Barbers and hairdressers hold their scissors for most of a working day, cutting wet and dry hair and sliding the open blades along a strand. They need hair cutting scissors that stay light in the hand, cut cleanly from heel to tip and don't tire the thumb. The ring finger and thumb work the scissors, and the little finger needs support.

How tightly the blades should press depends on the hair and on wear. The user must be able to reset this at the chair, in repeatable steps and without tools, and cutting must not change it. The scissors meet water, hair products and disinfectant daily. They are wiped, opened wide for cleaning, and oiled weekly. No hard or sharp rim should press on the thumb or ring finger.

This is a middle-priced professional tool: cost matters, but not at the expense of the cut. Volume is 6,000 a year. Processes and suppliers are open.

| Need | Target or limit |
|---|---|
| Overall length, to fit a tool pouch | 185 mm at most |
| Usable cutting edge | 50 mm at least |
| Thickness at the pivot, to lie close to a comb | 13 mm at most |
| Mass | 65 g at most |
| Opening for cleaning | 90° at least |
| Finger openings | 16 × 20 mm at least |
| Thumb force to close without hair | 0.5 to 2 N |
| Thumb force while cutting | 30 N |
| Squeezed shut at the rings | 100 N, with no edge exposed |
| Little finger load | 30 N |
| Blade pressure | set by hand in steps; no drift in cutting |
| Time between sharpenings | 6 months of daily use |

# The design

## What the hand and the hair ask for

I put the tips 70 mm ahead of the pivot and the thumb ring 57 mm behind it. A thumb force of 30 N then gives 30 × 57 / 70 = 24 N at the tips. At the heel, 10 mm from the pivot, it gives 171 N, so the pivot carries up to about 200 N. Squeezing the closed rings with 100 N is a separate case, which a stop must take.

Hair is thin and slippery. The edges must therefore touch where they cross, all the way to the tips, but the thumb must not have to drag two whole faces over each other.

## Choosing the layout

| Choice | Alternative | Why it loses |
|---|---|---|
| Offset handles, rings 57 and 65 mm from the pivot | Even handles, both at 65 mm | The thumb would have to reach 8 mm further |
| Bowed, hollow inner faces | Flat faces | They rub over their whole area, and a tip that bends away leaves a gap |
| Dial on a leaf spring | Dial on a rigid stack | The open halves come 0.15 mm closer together, and a rigid stack would go slack |
| Leaf spring | Coil of 0.7 mm wire, four turns | At 2.8 mm solid in place of 0.9 mm, the pivot is 13.1 mm thick before any spring travel |

The handles are 5 mm thick and centred on the plane between the blades. The blades are up to 2.5 mm thick, one on each side of that plane. Thumb and fingers therefore push in one plane and don't twist the blades apart.

## Making two blades meet at one point

Each inner face is ground to a bow 0.15 mm deep between the ride, 16 mm behind the pivot, and the tip. The halves touch only at the ride and where the edges cross. I estimate 2.3 N between the edges near the heel and 1.3 N at the tips, still to be tested.

A hollow of 30 mm radius leaves a 0.6 mm line along the edge for honing. The outer face curves into a 35° edge with no separate bevel, so hair can slide along it. A thinner edge would cut more easily but wear sooner in this steel.

The edges are arcs of 500 mm radius. Closed, they cross by 1 mm at the tips, and each lies at least 0.5 mm inside the other blade's spine.

## Pressure that the thumb cannot unwind

From the back, the stack is screw head, nylon washer, thumb half, finger half, leaf spring, dial. The thumb half turns on a 3.97 mm journal in a 4 mm bore. The screw's neck, 3.13 mm square, sits in a 3.2 mm square hole in the finger half. A tab on the spring sits in a small hole in the same half. Screw, spring and dial therefore stay with the finger half, and cutting cannot unwind the dial.

The thread has a 0.35 mm pitch and the dial has 16 notches, so a click moves it 0.022 mm. At an estimated 50 N/mm that is about 1 N. The spring gives about 11 N at its nominal height of 0.9 mm. The closed blades bend a little under it, which leaves about 7 N. With the blades open it still gives 11 − 0.15 × 50 = 3.5 N.

The dial's hub meets the finger half after 0.15 mm of further travel, so the spring cannot be crushed. The load there is about 19 N.

## Shanks, rings and the closed stop

Each shank is narrowest just behind the ride, about 6 × 2.5 mm. The thumb half sees 30 N × 37 mm / 15 mm³ = 74 MPa there, and the finger half about the same. That is little for hardened steel, so both shanks can have windows. These save about 8 g; without them the scissors would weigh about 63 g, too near the limit.

Soft inserts cover the steel eyes and leave openings of 18.2 × 22.4 mm. Both eyes are the same size, so one mould serves.

A nylon bumper on the finger ring ends the stroke. It acts 53.5 mm from the pivot, so 100 N on the thumb ring loads it with 107 N. Its flat end is about 3.3 mm across and sees 13 MPa.

The finger rest screws into the end of the finger ring. Its weakest section is the 3 mm undercut of the stud: 30 N × 16.5 mm / 2.65 mm³ = 187 MPa.

## Materials and processes at 6,000 a year

| Piece | Material | Process | What it asks of the shape |
|---|---|---|---|
| Finger half, thumb half | Stainless 420, 54 HRC | Forged, milled, hardened, ground, polished, honed | 6° draft, rounded rims, window corners that fit a cutter |
| Pivot screw | Stainless 316L, gold plated | Turned, flats milled | Relief behind the thread |
| Leaf spring | Stainless 420, hardened, gold plated | Stamped in a progressive die | One thickness, generous bends |
| Dial | Brass, gold plated | Turned, tapped, milled | Groove wider than its cutter |
| Dial ring | Black PET | Laser cut | Flat, 0.05 mm a side for glue |
| Ring inserts (2) | TPE | Moulded | Side cores for the groove |
| Bumper | PA6 | Moulded | Parted at its shoulder |
| Finger rest | Brass, gold plated | Turned, polished | Smooth waist, rounded undercut |
| Washer | Nylon | Bought, 4.1 × 7 × 0.3 mm | Plain recess |

Milling the halves from 5 mm plate would cut away half the thickness of every blade and leave all the rims to be rounded. With 12,000 halves a year, I choose forging dies. Both halves share one blade and boss outline, so they can share grinding set-ups.

## Putting it together

1. Glue the bumper into the finger half and screw in the finger rest with thread-locker.
2. Lay the thumb half against it from behind, then add the washer and the pivot screw.
3. Add the leaf spring from the front, its tab in its hole.
4. Glue the black ring into the dial, and screw the dial on.
5. Fold the inserts and let them spring open in the eyes.

## Checking against the brief

| Target | Verdict |
|---|---|
| Length, 185 mm at most | Met: 165.5 mm with the finger rest |
| Edge, 50 mm at least | Met: about 60 mm |
| Pivot thickness, 13 mm at most | Met: 11.2 mm over the screw |
| Mass, 65 g at most | Met: about 55 g |
| Opening, 90° at least | Met: 141° |
| Finger openings, 16 × 20 mm at least | Met: 18.2 × 22.4 mm |
| Closing force, 0.5 to 2 N | Missed, too light: about 0.1 N near the heel and 0.4 N at the tips |
| 30 N while cutting | Met: 75 MPa in the shanks; 200 N / (3.97 × 1.7 mm) = 30 MPa on the journal; 200 N × 1.25 mm / 5.1 mm³ = 49 MPa where the screw's neck enters the finger half; the hardened halves yield at over 1,000 MPa, the screw at about 170 MPa |
| 100 N squeezed shut | Met: the bumper gives about 0.03 mm and the pivot has 0.1 mm of play in all, against 0.5 mm of cover |
| 30 N on the little finger | To be tested, as the margin is thin: about 270 MPa with the notch effect, against a yield of about 310 MPa. Tightening the stud and repeated loading come on top and must be worked out first; if they use up the margin, the rest must be shorter or of a stronger alloy |
| Pressure set by hand, no drift | Met: clicks, and a keyed stack |
| Clean cut from heel to tip | To be tested on wet and dry hair; if hair folds between the edges, the bow or the spring must change |
| Daily water, hair products and disinfectant | Not shown: 420 steel can pit in chlorides, and the inserts and glue can soften. The TPE and glue must be chosen for these liquids and the weekly oil, and whole scissors soaked in them; if the steel pits, it must be a more resistant grade |
| 6 months between sharpenings | To be tested; if the edge dulls sooner, both halves need a harder steel |
| Middle price | Not costed: dies, moulds and piece prices at 6,000 a year are to be worked out before release |

The closing force at the tips is friction alone: 0.12 × (1.3 × 70 at the edges + 5.7 × 16 at the ride + 7 × 2.8 at the washer) / 57 = 0.4 N. A tighter dial brings it past 0.5 N, but only near the tips. I don't want the blades pressed harder than the cut needs, so before release the pivot must get drag of its own, about 0.6 N at the thumb, for about 0.7 N near the heel and 1 N at the tips. How to make it last under weekly oiling, and still leave the screw's neck free to slide in the finger half, is to be worked out and tested. The model doesn't have this drag yet.

Other trade-offs remain:
- With the dial at its stop, the spring sees about 750 MPa at its hole. It must be tested for lasting set.
- Tightening the dial helps the heel more than the tips, where the force only reaches an estimated 2 N.
- There is no soft stop when opening. At 141° the spine of the finger blade meets the thumb ring.
- Steel at 54 HRC is easy to resharpen, but needs it sooner than a harder grade.
- The gold is thin, and its wear under disinfectant is to be tested. Many people are allergic to nickel, the usual layer under gold, so all four gold pieces are plated over a layer free of it. The grip of that layer on the steel screw and spring is to be tested. A screw of 303 would give off nickel too where the gold wears through, so it is 316L, which gives off far less.

design.py (build123d, millimetres) builds the pieces and their assembly, and ends with product, the parts list, where each made piece names the folder of its shop programs. Its other words: bodies: what moves as one, the first standing still; joins: how the copies of a body hold; joints: a tree, each at 0 in the pose drawn; after: joints that move first; holds_by: the pair that keeps a setting, or hand, or load; flexible: thin and springy; stops: copies that meet at the end of a range; order: each copy with the way it comes from, and how far; show: about six seconds of the product at work; stands: false if it is held, hung or bolted down; comes_out: pulls right out; bends: pressed aside as the other moves; yearly: how many are made in a year; spec: the ratings, loads, sizes and flows of such a product.

FILE: design.py
"""Hairdressing shears, 6.5 inch, with offset handles, a tension dial on a leaf spring, and a finger rest."""

from math import degrees, radians, sqrt, tan

from build123d import *


# Each half is drawn from its outer side: pivot at the origin, tip toward +Y, edge toward +X, ride face at z = 0.
HALF_T = 2.5  # thickness at the pivot
DRAFT = 6
RIM_R = 0.7
# Outlines are corners (x, y, radius). The blade is forged wider than it is ground.
BLADE_BLANK = [(5.1, 8, 50), (4.8, 38, 150), (2, 71.5, 1.5), (-2.3, 71.5, 1.5), (-5.8, 30, 300), (-6.4, -15.2, 2.5)]
FINGER_OUTLINE = BLADE_BLANK + [
    (0.8, -20.3, 4), (-0.4, -38, 60), (-6, -57.5, 40), (-7.4, -68.5, 2.5), (0.2, -78.6, 25), (8.3, -83.4, 1.5),
    (12.3, -80.4, 2), (16.6, -72.8, 20), (19.7, -63.7, 6), (8.8, -42.7, 8), (10.4, -33, 10), (6.3, -20.5, 35)]
THUMB_OUTLINE = BLADE_BLANK + [
    (1.2, -19.6, 4), (2.3, -32, 80), (6.9, -51.8, 40), (11.9, -64, 4), (19, -68.1, 40), (26.9, -71.1, 1.5),
    (31.2, -64.6, 30), (34.5, -55.5, 10), (31, -43.7, 3), (14.6, -32.6, 30), (6, -18.5, 28)]
WINDOW_R = 1.3  # the tightest corners take the radius of a cutter
WINDOW_BREAK = 0.3
FINGER_WINDOW = [(3, -21.8, 1.7), (0.1, -48.2, WINDOW_R), (7.2, -47.6, WINDOW_R), (6.3, -38.5, 15), (7.3, -32.2, 6)]
THUMB_WINDOW = [(4.6, -22.5, 1.6), (4.7, -34.5, 25), (7, -42, WINDOW_R), (16.9, -37.5, WINDOW_R)]
EYE = (10.1, 12.2)  # half axes of the steel eye
FINGER_EYE = Location((5.7, -64.3), 2)
THUMB_EYE = Location((20.9, -53.1), 28)
COVE_R = 5  # the ride face runs out into the shank in a cove
COVE_AT = Location((0, -21.2), 14)

# Blade: edge and spine are arcs about far centres, and the outer face is a wedge that curves into the edge.
TIP_Y, TIP_R, TIP_CORNER_X = 70, 1, -1.5
HEEL_Y, HEEL_R = 7.8, 2.5
EDGE_X, EDGE_R = 4.4, 500  # place at the heel, and radius: the tips cross by 1, and each edge lies 0.5 inside the other spine
SPINE_X, SPINE_Y, SPINE_R = -5.5, -12, 800  # widest place, and radius
EDGE_ANGLE, FACE_ANGLE, CONVEX_R = 35, 14, 12
SPINE_ANGLE, RIDGE_R = 55, 1
NOSE_Z, NOSE_R = 0.4, 0.3  # the spine is bevelled from both faces to a blunt, round nose
# The set: the inner face is one bow, so that the halves touch only on the ride and where the edges cross:
# with 2.3 N at the heel and 1.3 N at the tips, and with 6 N and 2 N when the dial is tight.
RIDE_Y, SET, SET_CURL = -16, 0.15, 0.2  # the bow tightens toward its ends, as the blade gets thin
SET_GAP = 0.15  # the spring draws the open halves so much closer than they are drawn
# The hollow begins behind the pivot, runs out at the tip, and leaves the inside line along the edge.
HOLLOW_R, HOLLOW_X, HOLLOW_ENDS = 30, -0.25, (-6, 66)
INSIDE_LINE = 0.6

# Pivot
BORE_D, JOURNAL_PLAY = 4, 0.03
SEAT_D, SEAT_DEPTH = 7.2, 0.4  # recess for the washer
KEY, KEY_R, KEY_PLAY = 3.2, 0.4, 0.07  # square hole in the finger half; the play comes off the neck, which slides in it when plated
WASHER_D, WASHER_HOLE, WASHER_T = 7, 4.1, 0.3  # a thin washer sold as a spare for shears
HEAD_D, HEAD_RIM, HEAD_H = 7, 1.2, 1.5
THREAD_D, THREAD_PITCH = 3, 0.35  # M3 x 0.35 fine, pitch
RELIEF_D, RELIEF_W = 2.5, 1.1
HEAD_Z = SEAT_DEPTH - HALF_T - WASHER_T
NECK_Z = (-0.4, 2.3)  # the square neck; the round journal ends inside its bore, so that its shoulder never seats on the finger half
SCREW_END_Z, SCREW_DOME = 7.3, 0.3
LEAD_IN = 0.25  # on neck, hub, stem and stud

# Leaf spring
LEAF_T, LEAF_ARCH = 0.3, 0.6  # as fitted
LEAF_FREE = (3, 3.5)  # degrees by which nose and tail are bent further than they sit: 11 N as drawn, 7 N as the blades give, 3 N open
LEAF_TRAVEL = 0.15  # then the dial's hub meets the finger half, at 19 N at most and 0.6 of the leaf's yield
LEAF_NOSE_Y, LEAF_TAIL_Y = 6.8, -12.6
LEAF_SIDE = [(2.8, LEAF_NOSE_Y, 2.8), (4.7, 0, 16), (3.7, -8.3, 15), (2.1, LEAF_TAIL_Y, 1.1)]
LEAF_KNEES = (3.1, -5.6)  # the flat between them carries the dial
LEAF_KNEE_R = 3
LEAF_HOLE = 4.4
TAB_W, TAB_R, TAB_DEPTH = 1.6, 0.45, 1.3
TAB_HOLE_D, TAB_HOLE_Y, TAB_HOLE_DEPTH = 2.4, -13, 1.6
PIP_D, PIP_H = 0.5, 0.1
CLICK_R, NOTCHES = 3.6, 16  # 1 N a click
NOTCH_R, NOTCH_DEPTH = 1.25, 0.13  # shallow round dimples, which the pip climbs at 26 degrees at most

# Dial
DIAL_D, DIAL_H, DIAL_EDGE = 9.2, 3.6, 0.3
HUB_D, HUB_H = 4.2, LEAF_ARCH + LEAF_T - LEAF_TRAVEL  # centres the leaf, and keeps it from being crushed
FLUTES, FLUTE_D, FLUTE_DEPTH, FLUTE_H = 30, 1, 0.2, 1.9  # a cut straight knurl
FLUTE_R = (DIAL_D + FLUTE_D) / 2 - FLUTE_DEPTH
TRIM_ID, TRIM_OD = 4.6, 7.7
TRIM_T, TRIM_PLAY = 1, 0.1  # a hard, flat inlay, with room for its glue
DIAL_Z = HALF_T + LEAF_ARCH + LEAF_T

# Ring insert
INSERT_WALL, INSERT_LIP, INSERT_LIP_T = 1, 2, 0.7  # the groove between the lips fits the steel eye
INSERT_GRIP = 0.2  # the floor of the groove presses into the eye
INSERT_ROUND, INSERT_EDGE = 1.5, 0.6

# Bumper and finger rest sit on flats on the side of the finger ring, each with its own z pointing outward.
FLAT_L, FLAT_R = 4.8, 1.25  # milled just through the forging's draft, and placed from the pivot
BUMPER_D, BUMPER_H, BUMPER_EDGE = 4.6, 3.3, 0.6  # nylon: it gives 0.03 under 100 N, so that the edges stay covered
STEM_HOLE, STEM_PLAY, STEM_L = 2, 0.05, 3
BUMPER_AT = Pos(-4.75, -54.3) * Rot(Z=164) * Rot(Y=90)
LANDING_AT = Rot(Y=180) * BUMPER_AT * Pos(Z=BUMPER_H) * Rot(Y=180)  # the flat on the thumb ring that meets the bumper
REST_L, REST_COLLAR_D, REST_COLLAR_L = 16.8, 4.2, 1.2
REST_GROOVE_D, REST_GROOVE_Z = 3.8, 1.6  # sets the collar off from the waist
REST_WAIST = [(2.1, 1.9), (1.7, 6.3), (3.4, 15.5)]  # (radius, z)
REST_EDGE = 0.6
STUD_D, STUD_PITCH, STUD_L = 3.5, 0.35, 4.5  # M3.5 x 0.35 fine
STUD_SINK = 3.7  # the mouth of its hole clears the undercut's radius
STUD_RELIEF_D, STUD_RELIEF_W, STUD_RELIEF_R = 3, 1, 0.4  # a rounded undercut
STUD_RAMP_L = (STUD_D - STUD_RELIEF_D) / 2 / tan(radians(30))  # from the thread down into the undercut
REST_AT = Pos(10.9, -81.05) * Rot(Z=-53) * Rot(Y=90)
SIDE_HOLE_DEPTH = 7  # both holes run through into the eye, under the insert

PIVOT_HEIGHT = 95.5
OPEN_ANGLE = 141.5  # the spine of the finger blade meets the thumb ring
ON_BASE = (Align.CENTER, Align.CENTER, Align.MIN)


def rounded(corners):
    """A face inside corners (x, y, radius)."""
    with BuildSketch(mode=Mode.PRIVATE) as sketch:
        with BuildLine():
            FilletPolyline([c[:2] for c in corners], radius=[c[2] for c in corners], close=True)
        make_face()
    return sketch.face()


def forged_slab(outline, eye, grip=0):
    """A half at full thickness, drafted both ways from the parting plane, with rounded rims."""
    with BuildPart() as slab:
        extrude(rounded(outline), HALF_T, dir=(0, 0, 1))
        draft(slab.faces().filter_by(Plane.XY, reverse=True), Plane.XY, DRAFT)
        for z in (0, HALF_T):
            with BuildSketch(Plane.XY.offset(z)), Locations(eye):
                Ellipse(*(a + grip + z * tan(radians(DRAFT)) for a in EYE))
        loft(mode=Mode.SUBTRACT)
        fillet(slab.faces().sort_by(Axis.Z)[-1].edges(), RIM_R)
        mirror(about=Plane.XY)
    return slab.part


def ride_cut():
    """What lies under the ride face, from the cove to past the tip."""
    with BuildPart() as cut:
        with BuildSketch(Plane.YZ) as side:
            with Locations((-COVE_R, 0)):
                Rectangle(110, 2 * COVE_R, align=(Align.MIN, Align.MAX))
            fillet(side.vertices().group_by(Axis.X)[0].sort_by(Axis.Y)[-1], COVE_R)
        extrude(amount=35, both=True)
    return COVE_AT * cut.part


def convex_cut():
    """What lies over the outer face of the blade, from the heel to past the tip."""
    knee = CONVEX_R * tan(radians(EDGE_ANGLE - FACE_ANGLE) / 2)
    with BuildPart() as cut:
        with BuildSketch(Plane.XZ.offset(-HEEL_Y)) as section:
            with BuildLine():
                wedge = PolarLine(Vector(EDGE_X, 0) + Vector(-knee, 0).rotate(Axis.Z, -EDGE_ANGLE), 6, -EDGE_ANGLE)
                face = PolarLine(wedge @ 0, 12, 180 - FACE_ANGLE)
                Polyline(face @ 1, ((face @ 1).X, 10), ((wedge @ 1).X, 10), wedge @ 1)
            make_face()
            fillet(section.vertices().sort_by_distance(wedge @ 0)[0], CONVEX_R)
        revolve(axis=Axis((EDGE_X - EDGE_R, HEEL_Y, 0), (0, 0, 1)), revolution_arc=degrees(TIP_Y / EDGE_R))
        heel = cut.faces().sort_by(Axis.Y)[0]
        fillet(heel.edges().sort_by(Axis.Z)[:3], HEEL_R)
    return cut.part


def spine_cut():
    """What lies outside the spine: its blunt nose, its slope, and the rounded ridge, which runs out at the face's angle."""
    centre = Axis((SPINE_X + SPINE_R, SPINE_Y, 0), (0, 0, -1))
    with BuildPart() as cut:
        with BuildSketch(Plane.XZ.offset(-SPINE_Y)) as section:
            with BuildLine():
                under = PolarLine((SPINE_X, NOSE_Z), 2, -SPINE_ANGLE)
                slope = PolarLine(under @ 0, HALF_T - NOSE_Z - 0.1, SPINE_ANGLE, length_mode=LengthMode.VERTICAL)
                ridge = PolarLine(slope @ 1, 2, FACE_ANGLE)
                Polyline(ridge @ 1, (SPINE_X - 3, (ridge @ 1).Y), (SPINE_X - 3, (under @ 1).Y), under @ 1)
            make_face()
            for corner, radius in ((slope @ 0, NOSE_R), (slope @ 1, RIDGE_R)):
                fillet(section.vertices().sort_by_distance(corner)[0], radius)
        revolve(axis=centre, revolution_arc=7)
    return cut.part.rotate(centre, -0.5)


def set_z(y):
    """Height of the bowed inner face over the line from ride to tip."""
    along = (2 * y - RIDE_Y - TIP_Y) / (TIP_Y - RIDE_Y)
    return SET * (1 - along**2) * (1 + SET_CURL * along**2)


def edge_x(y):
    """Where the convex face meets z = 0."""
    return EDGE_X - EDGE_R + sqrt(EDGE_R**2 - (y - HEEL_Y) ** 2)


def hollow_floor():
    """Points (y, z) of the wheel's path, which sinks as the blade widens."""
    floor = [(y, set_z(y)) for y in HOLLOW_ENDS]
    for y in range(10, HOLLOW_ENDS[1], 15):
        half_width = edge_x(y) - set_z(y) / tan(radians(EDGE_ANGLE)) - INSIDE_LINE - HOLLOW_X
        floor.append((y, set_z(y) + half_width**2 / (2 * HOLLOW_R)))
    return sorted(floor)


def inner_cuts():
    """What lies under the set, and in the hollow."""
    with BuildPart() as bow:
        with BuildSketch(Plane.YZ):
            with BuildLine():
                curve = Spline([(y, set_z(y)) for y in range(RIDE_Y - 1, TIP_Y + 2, 8)])
                Line(curve @ 0, curve @ 1)
            make_face()
        extrude(amount=10, both=True)
    with BuildPart() as hollow:
        with BuildSketch(Plane.YZ.offset(HOLLOW_X)):
            with BuildLine():
                floor = Spline(hollow_floor())
                Polyline(floor @ 0, *((y, -HOLLOW_R) for y in HOLLOW_ENDS), floor @ 1)
            make_face()
        revolve(axis=Axis((HOLLOW_X, 0, -HOLLOW_R), (0, 1, 0)))
    return [bow.part, hollow.part]


def tip_cut():
    """What lies beyond the tip, which is rounded toward the spine."""
    with BuildPart() as cut:
        with BuildSketch():
            with Locations((0, TIP_Y - TIP_R)):
                Rectangle(12, 6, align=(Align.CENTER, Align.MIN))
            with Locations((TIP_CORNER_X + 3, TIP_Y - 3)):
                RectangleRounded(6, 6, TIP_R, mode=Mode.SUBTRACT)
        extrude(amount=2 * HALF_T, both=True)
    return cut.part


def flat_cut():
    """What lies outside a flat on the side of a ring, which faces along z."""
    with BuildPart() as cut:
        with BuildSketch(Plane.YZ), Locations((0, FLAT_R)):
            SlotCenterToCenter(FLAT_L, 2 * FLAT_R)
        extrude(amount=2 * HALF_T, both=True)
    return cut.part


def half(outline, eye, window):
    """What both halves have: blade, ride, windowed shank and ring."""
    with BuildPart() as body:
        add(forged_slab(outline, eye))
        extrude(rounded(window), 2 * HALF_T, both=True, mode=Mode.SUBTRACT)
        chamfer(body.edges(Select.NEW).filter_by(Plane.XY), WINDOW_BREAK)
        for cut in (ride_cut(), *inner_cuts(), convex_cut(), spine_cut(), tip_cut()):
            add(cut, mode=Mode.SUBTRACT)
    return body.part


def make_finger_half():
    with BuildPart() as body:
        add(half(FINGER_OUTLINE, FINGER_EYE, FINGER_WINDOW))
        with BuildSketch():
            RectangleRounded(KEY, KEY, KEY_R)
        extrude(amount=HALF_T, mode=Mode.SUBTRACT)
        with Locations((0, TAB_HOLE_Y, HALF_T)):
            Hole(TAB_HOLE_D / 2, TAB_HOLE_DEPTH)
        add([seat * flat_cut() for seat in (BUMPER_AT, REST_AT)], mode=Mode.SUBTRACT)
        with Locations(BUMPER_AT):
            Hole(STEM_HOLE / 2, SIDE_HOLE_DEPTH)
        with Locations(REST_AT):
            CounterSinkHole(STUD_D / 2, STUD_SINK / 2, SIDE_HOLE_DEPTH, 90)
    return body.part


def make_thumb_half():
    with BuildPart() as body:
        add(half(THUMB_OUTLINE, THUMB_EYE, THUMB_WINDOW))
        with Locations((0, 0, HALF_T)):
            CounterBoreHole(BORE_D / 2, SEAT_D / 2, SEAT_DEPTH)
        add(LANDING_AT * flat_cut(), mode=Mode.SUBTRACT)
    return body.part


def make_pivot_screw():
    journal, thread, relief = (BORE_D - JOURNAL_PLAY) / 2, THREAD_D / 2, RELIEF_D / 2
    neck_end, thread_start = NECK_Z[1], NECK_Z[1] + RELIEF_W
    with BuildPart() as screw:
        with BuildSketch(Plane.XZ):
            with BuildLine():
                side = Polyline(
                    (HEAD_D / 2, HEAD_Z - HEAD_RIM), (HEAD_D / 2, HEAD_Z), (journal, HEAD_Z), (journal, neck_end - LEAD_IN),
                    (journal - LEAD_IN, neck_end), (relief, neck_end), (relief, thread_start), (thread, thread_start), (thread, SCREW_END_Z - SCREW_DOME))
                axis = Line((0, HEAD_Z - HEAD_H), (0, SCREW_END_Z))
                TangentArc(axis @ 0, side @ 0, tangent=(1, 0))
                TangentArc(axis @ 1, side @ 1, tangent=(1, 0))
            make_face()
        revolve(axis=Axis.Z)
        with BuildSketch(Plane.XY.offset(NECK_Z[0])):
            Circle(HEAD_D / 2)
            Rectangle(KEY - KEY_PLAY, KEY - KEY_PLAY, mode=Mode.SUBTRACT)
        extrude(amount=neck_end - NECK_Z[0], mode=Mode.SUBTRACT)
    return screw.part


def make_washer():
    with BuildPart() as washer:
        with BuildSketch():
            Circle(WASHER_D / 2)
            Circle(WASHER_HOLE / 2, mode=Mode.SUBTRACT)
        extrude(amount=WASHER_T)
    return washer.part


def leaf_outline():
    return rounded([(-x, y, r) for x, y, r in LEAF_SIDE] + LEAF_SIDE[::-1])


def make_leaf_spring():
    """Arched between nose and tail, which rest loose on z = 0 and slide as it flattens; the tab behind the tail points down."""
    tab_y = LEAF_TAIL_Y - TAB_R - LEAF_T / 2
    tail_slope = LEAF_ARCH / (LEAF_KNEES[1] - LEAF_TAIL_Y)
    middle = [(LEAF_NOSE_Y, 0), *((y, LEAF_ARCH) for y in LEAF_KNEES), (tab_y, (tab_y - LEAF_TAIL_Y) * tail_slope), (tab_y, -TAB_DEPTH - LEAF_T / 2)]
    with BuildPart() as leaf:
        with BuildSketch(Plane.YZ):
            with BuildLine():
                FilletPolyline([(y, z + LEAF_T / 2) for y, z in middle], radius=[r + LEAF_T / 2 for r in (LEAF_KNEE_R, LEAF_KNEE_R, TAB_R)])
            trace(line_width=LEAF_T)
        extrude(amount=DIAL_D, both=True)
        with BuildSketch():
            add(leaf_outline())
            with Locations((0, LEAF_TAIL_Y)):
                Rectangle(TAB_W, 4)
            Circle(LEAF_HOLE / 2, mode=Mode.SUBTRACT)
        extrude(amount=HALF_T, both=True, mode=Mode.INTERSECT)
        for z, mode in ((LEAF_ARCH + LEAF_T, Mode.ADD), (LEAF_ARCH, Mode.SUBTRACT)):
            with Locations((0, -CLICK_R, z)):
                Cone(PIP_D / 2 + PIP_H, PIP_D / 2, PIP_H, align=ON_BASE, mode=mode)
    return leaf.part


def make_dial():
    with BuildPart() as dial:
        Cylinder(DIAL_D / 2, DIAL_H, align=ON_BASE)
        chamfer(dial.edges().filter_by(GeomType.CIRCLE), DIAL_EDGE)
        with BuildSketch(), PolarLocations(FLUTE_R, FLUTES):
            Circle(FLUTE_D / 2)
        extrude(amount=FLUTE_H, mode=Mode.SUBTRACT)
        with Locations((0, 0, -HUB_H)):
            Cylinder(HUB_D / 2, HUB_H, align=ON_BASE)
        chamfer(dial.edges().sort_by(Axis.Z)[0], LEAD_IN)
        with BuildSketch(Plane.XY.offset(DIAL_H)):
            Circle(TRIM_OD / 2)
            Circle(TRIM_ID / 2, mode=Mode.SUBTRACT)
        extrude(amount=-TRIM_T, mode=Mode.SUBTRACT)
        Hole(THREAD_D / 2)
        with Locations((0, 0, NOTCH_DEPTH - NOTCH_R)), PolarLocations(CLICK_R, NOTCHES):
            Sphere(NOTCH_R, arc_size1=45, align=None, mode=Mode.SUBTRACT)
    return dial.part


def make_dial_ring():
    with BuildPart() as ring:
        with BuildSketch():
            Circle((TRIM_OD - TRIM_PLAY) / 2)
            Circle((TRIM_ID + TRIM_PLAY) / 2, mode=Mode.SUBTRACT)
        extrude(amount=TRIM_T)
    return ring.part


def make_ring_insert():
    """An oval band, grooved to the shape of the steel eye."""
    steel = [(20, 20, 2), (-20, 20, 2), (-20, -20, 2), (20, -20, 2)]
    with BuildPart() as insert:
        with BuildSketch():
            Ellipse(*(a + INSERT_LIP for a in EYE))
            Ellipse(*(a - INSERT_WALL for a in EYE), mode=Mode.SUBTRACT)
        extrude(amount=HALF_T + INSERT_LIP_T)
        inner, outer = insert.edges().group_by(Axis.Z)[-1].sort_by(SortBy.LENGTH)
        fillet(inner, INSERT_ROUND)
        fillet(outer, INSERT_EDGE)
        mirror(about=Plane.XY)
        add(forged_slab(steel, Location(), INSERT_GRIP), mode=Mode.SUBTRACT)
    return insert.part


def make_bumper():
    with BuildPart() as bumper:
        with BuildSketch():
            Circle(BUMPER_D / 2)
        extrude(amount=BUMPER_H, taper=1)
        fillet(bumper.edges().sort_by(Axis.Z)[-1], BUMPER_EDGE)
        with BuildSketch():
            Circle((STEM_HOLE - STEM_PLAY) / 2)
        extrude(amount=-STEM_L)
        chamfer(bumper.edges().sort_by(Axis.Z)[0], LEAD_IN)
    return bumper.part


def rest_profile():
    stud, relief, collar = STUD_D / 2, STUD_RELIEF_D / 2, REST_COLLAR_D / 2
    with BuildSketch(mode=Mode.PRIVATE) as profile:
        with BuildLine():
            Polyline(
                (0, REST_L), (0, -STUD_L), (stud - LEAD_IN, -STUD_L), (stud, LEAD_IN - STUD_L), (stud, -STUD_RELIEF_W - STUD_RAMP_L),
                (relief, -STUD_RELIEF_W), (relief, 0), (collar, 0), (collar, REST_COLLAR_L), (REST_GROOVE_D / 2, REST_GROOVE_Z), REST_WAIST[0])
            ThreePointArc(REST_WAIST)
            TangentArc((0, REST_L), REST_WAIST[-1], tangent=(1, 0))
        make_face()
        fillet(profile.vertices().sort_by(Axis.X)[-1], REST_EDGE)
        fillet(profile.vertices().sort_by_distance((relief, 0))[0], STUD_RELIEF_R)
    return profile.face()


def make_finger_rest():
    with BuildPart() as rest:
        revolve(Plane.XZ * rest_profile(), Axis.Z)
    return rest.part


if __name__ == "__main__":
    front = Pos(0, 0, PIVOT_HEIGHT) * Rot(X=90)
    back = front * Rot(Y=180)
    insert = make_ring_insert()
    assembly = Compound(children=[
        front * make_finger_half(),  # Finger half-1
        back * make_thumb_half(),  # Thumb half-1
        front * make_pivot_screw(),  # Pivot screw-1
        front * Pos(Z=HEAD_Z) * make_washer(),  # Washer-1
        front * Pos(Z=HALF_T) * make_leaf_spring(),  # Leaf spring-1
        front * Pos(Z=DIAL_Z) * make_dial(),  # Dial-1
        front * Pos(Z=DIAL_Z + DIAL_H - TRIM_T) * make_dial_ring(),  # Dial ring-1
        front * FINGER_EYE * insert,  # Ring insert-1
        back * THUMB_EYE * insert,  # Ring insert-2
        front * BUMPER_AT * make_bumper(),  # Bumper-1
        front * REST_AT * make_finger_rest(),  # Finger rest-1
    ])

PIVOT = [0, 0, PIVOT_HEIGHT]
FRONT, BACK = [0, -1, 0], [0, 1, 0]
DIAL_OFF, DIAL_TIGHT = (360 * travel / THREAD_PITCH for travel in (DIAL_Z - HUB_H - SCREW_END_Z, LEAF_TRAVEL))


def outward(seat):
    """The way that a seat on the finger ring faces, in the product."""
    way = seat.z_axis.direction
    return [way.X, 0, way.Y]


product = {
    "name": "Hairdressing shears",
    "yearly": 6000,

    "pieces": {
        "Finger half": {"folder": "finger_half", "material": "stainless steel 420", "finish": "polished stainless steel",
                        "threads": [{"male": False, "d": STUD_D, "pitch": STUD_PITCH, "from": REST_AT.position, "to": (REST_AT * Pos(Z=-STUD_L)).position}]},
        "Thumb half": {"folder": "thumb_half", "material": "stainless steel 420", "finish": "polished stainless steel"},
        "Pivot screw": {"folder": "pivot_screw", "material": "stainless steel 316L", "finish": "gold",
                        "threads": [{"male": True, "d": THREAD_D, "pitch": THREAD_PITCH, "from": [0, 0, SCREW_END_Z], "to": [0, 0, NECK_Z[1] + RELIEF_W]}]},
        "Washer": {"bought": f"nylon pivot washer for shears, {WASHER_HOLE} x {WASHER_D} x {WASHER_T}", "material": "pa66", "finish": "white nylon", "grams": 0.012},
        "Leaf spring": {"folder": "leaf_spring", "material": "stainless steel 420", "finish": "gold", "flexible": True},
        "Dial": {"folder": "dial", "material": "brass C360", "finish": "gold",
                 "threads": [{"male": False, "d": THREAD_D, "pitch": THREAD_PITCH, "from": [0, 0, -HUB_H], "to": [0, 0, DIAL_H]}]},
        "Dial ring": {"folder": "dial_ring", "material": "PET", "finish": "black plastic"},
        "Ring insert": {"folder": "ring_insert", "material": "TPE", "finish": "#96246e plastic"},
        "Bumper": {"folder": "bumper", "material": "PA6", "finish": "#4a443c plastic"},
        "Finger rest": {"folder": "finger_rest", "material": "brass C360", "finish": "gold",
                        "threads": [{"male": True, "d": STUD_D, "pitch": STUD_PITCH, "from": [0, 0, -STUD_L], "to": [0, 0, -STUD_RELIEF_W]}]},
    },
    "bodies": {"finger": ["Finger half-1"], "screw": ["Pivot screw-1", "Washer-1"], "thumb": ["Thumb half-1", "Ring insert-2"], "dial": ["Dial-1", "Dial ring-1"]},
    "joins": [
        ["Ring insert-1", "Finger half-1", "snap"],
        ["Ring insert-2", "Thumb half-1", "snap"],
        ["Bumper-1", "Finger half-1", "glue"],  # instant glue on stem and shoulder
        ["Dial ring-1", "Dial-1", "glue"],
        ["Finger rest-1", "Finger half-1", "glue"],  # screwed tight against its flat, with thread-locker
    ],
    "joints": [
        # The keyed screw floats along its axis, so that the spring alone presses the halves together.
        {"name": "float", "type": "slide", "on": "finger", "moves": "screw", "at": PIVOT, "axis": BACK, "range": [-SET_GAP, LEAF_TRAVEL],
         "after": {"open": 90}},
        {"name": "open", "type": "hinge", "on": "screw", "moves": "thumb", "at": PIVOT, "axis": BACK, "range": [0, OPEN_ANGLE],
         "holds_by": ["Thumb half-1", "Finger half-1"]},
        {"name": "tension", "type": "screw", "on": "screw", "moves": "dial", "at": PIVOT, "axis": BACK, "pitch": THREAD_PITCH,
         "range": [DIAL_OFF, DIAL_TIGHT], "comes_out": True, "holds_by": ["Leaf spring-1", "Dial-1"]},
    ],
    "stops": [
        {"joint": "float", "at": -SET_GAP, "between": ["Thumb half-1", "Finger half-1"]},
        {"joint": "float", "at": LEAF_TRAVEL, "between": ["Dial-1", "Finger half-1"]},
        {"joint": "open", "at": 0, "between": ["Thumb half-1", "Bumper-1"]},
        {"joint": "open", "at": OPEN_ANGLE, "between": ["Thumb half-1", "Finger half-1"]},
        {"joint": "tension", "at": DIAL_TIGHT, "between": ["Dial-1", "Finger half-1"]},
    ],
    "bends": [["Leaf spring-1", "Dial-1"]],
    "order": [
        {"put": ["Finger half-1"]},
        {"put": ["Bumper-1"], "from": outward(BUMPER_AT), "travel": 6},
        {"put": ["Finger rest-1"], "from": outward(REST_AT), "travel": 8},
        {"put": ["Thumb half-1"], "from": BACK, "travel": 10},
        {"put": ["Washer-1"], "from": BACK, "travel": 6},
        {"put": ["Pivot screw-1"], "from": BACK, "travel": 15},
        {"put": ["Leaf spring-1"], "from": FRONT, "travel": 10},
        {"group": "dial", "steps": [{"put": ["Dial-1"]}, {"put": ["Dial ring-1"], "from": FRONT, "travel": 4}]},
        {"put": ["@dial"], "from": FRONT, "travel": 8},
        {"put": ["Ring insert-1", "Ring insert-2"], "from": FRONT, "travel": 10},  # each is folded, and springs open in its eye
    ],
    "show": [
        {"move": {"tension": 2 * 360 / NOTCHES}, "seconds": 1},
        {"move": {"open": 80}, "seconds": 1.4},
        {"move": {"open": 0}, "seconds": 1},
        {"move": {"open": 35}, "seconds": 0.6},
        {"move": {"open": 0}, "seconds": 0.6},
        {"move": {"open": 35}, "seconds": 0.6},
        {"move": {"open": 0}, "seconds": 0.6},
    ],
    "stands": False,
    "spec": {
        "size": [165, 57, 11],
        "grams": 55,
        "loads": [{"joint": "open", "newtons": 100}, {"on": "Finger rest-1", "newtons": 30, "way": [-0.8, 0, -0.6]}],
    },
}
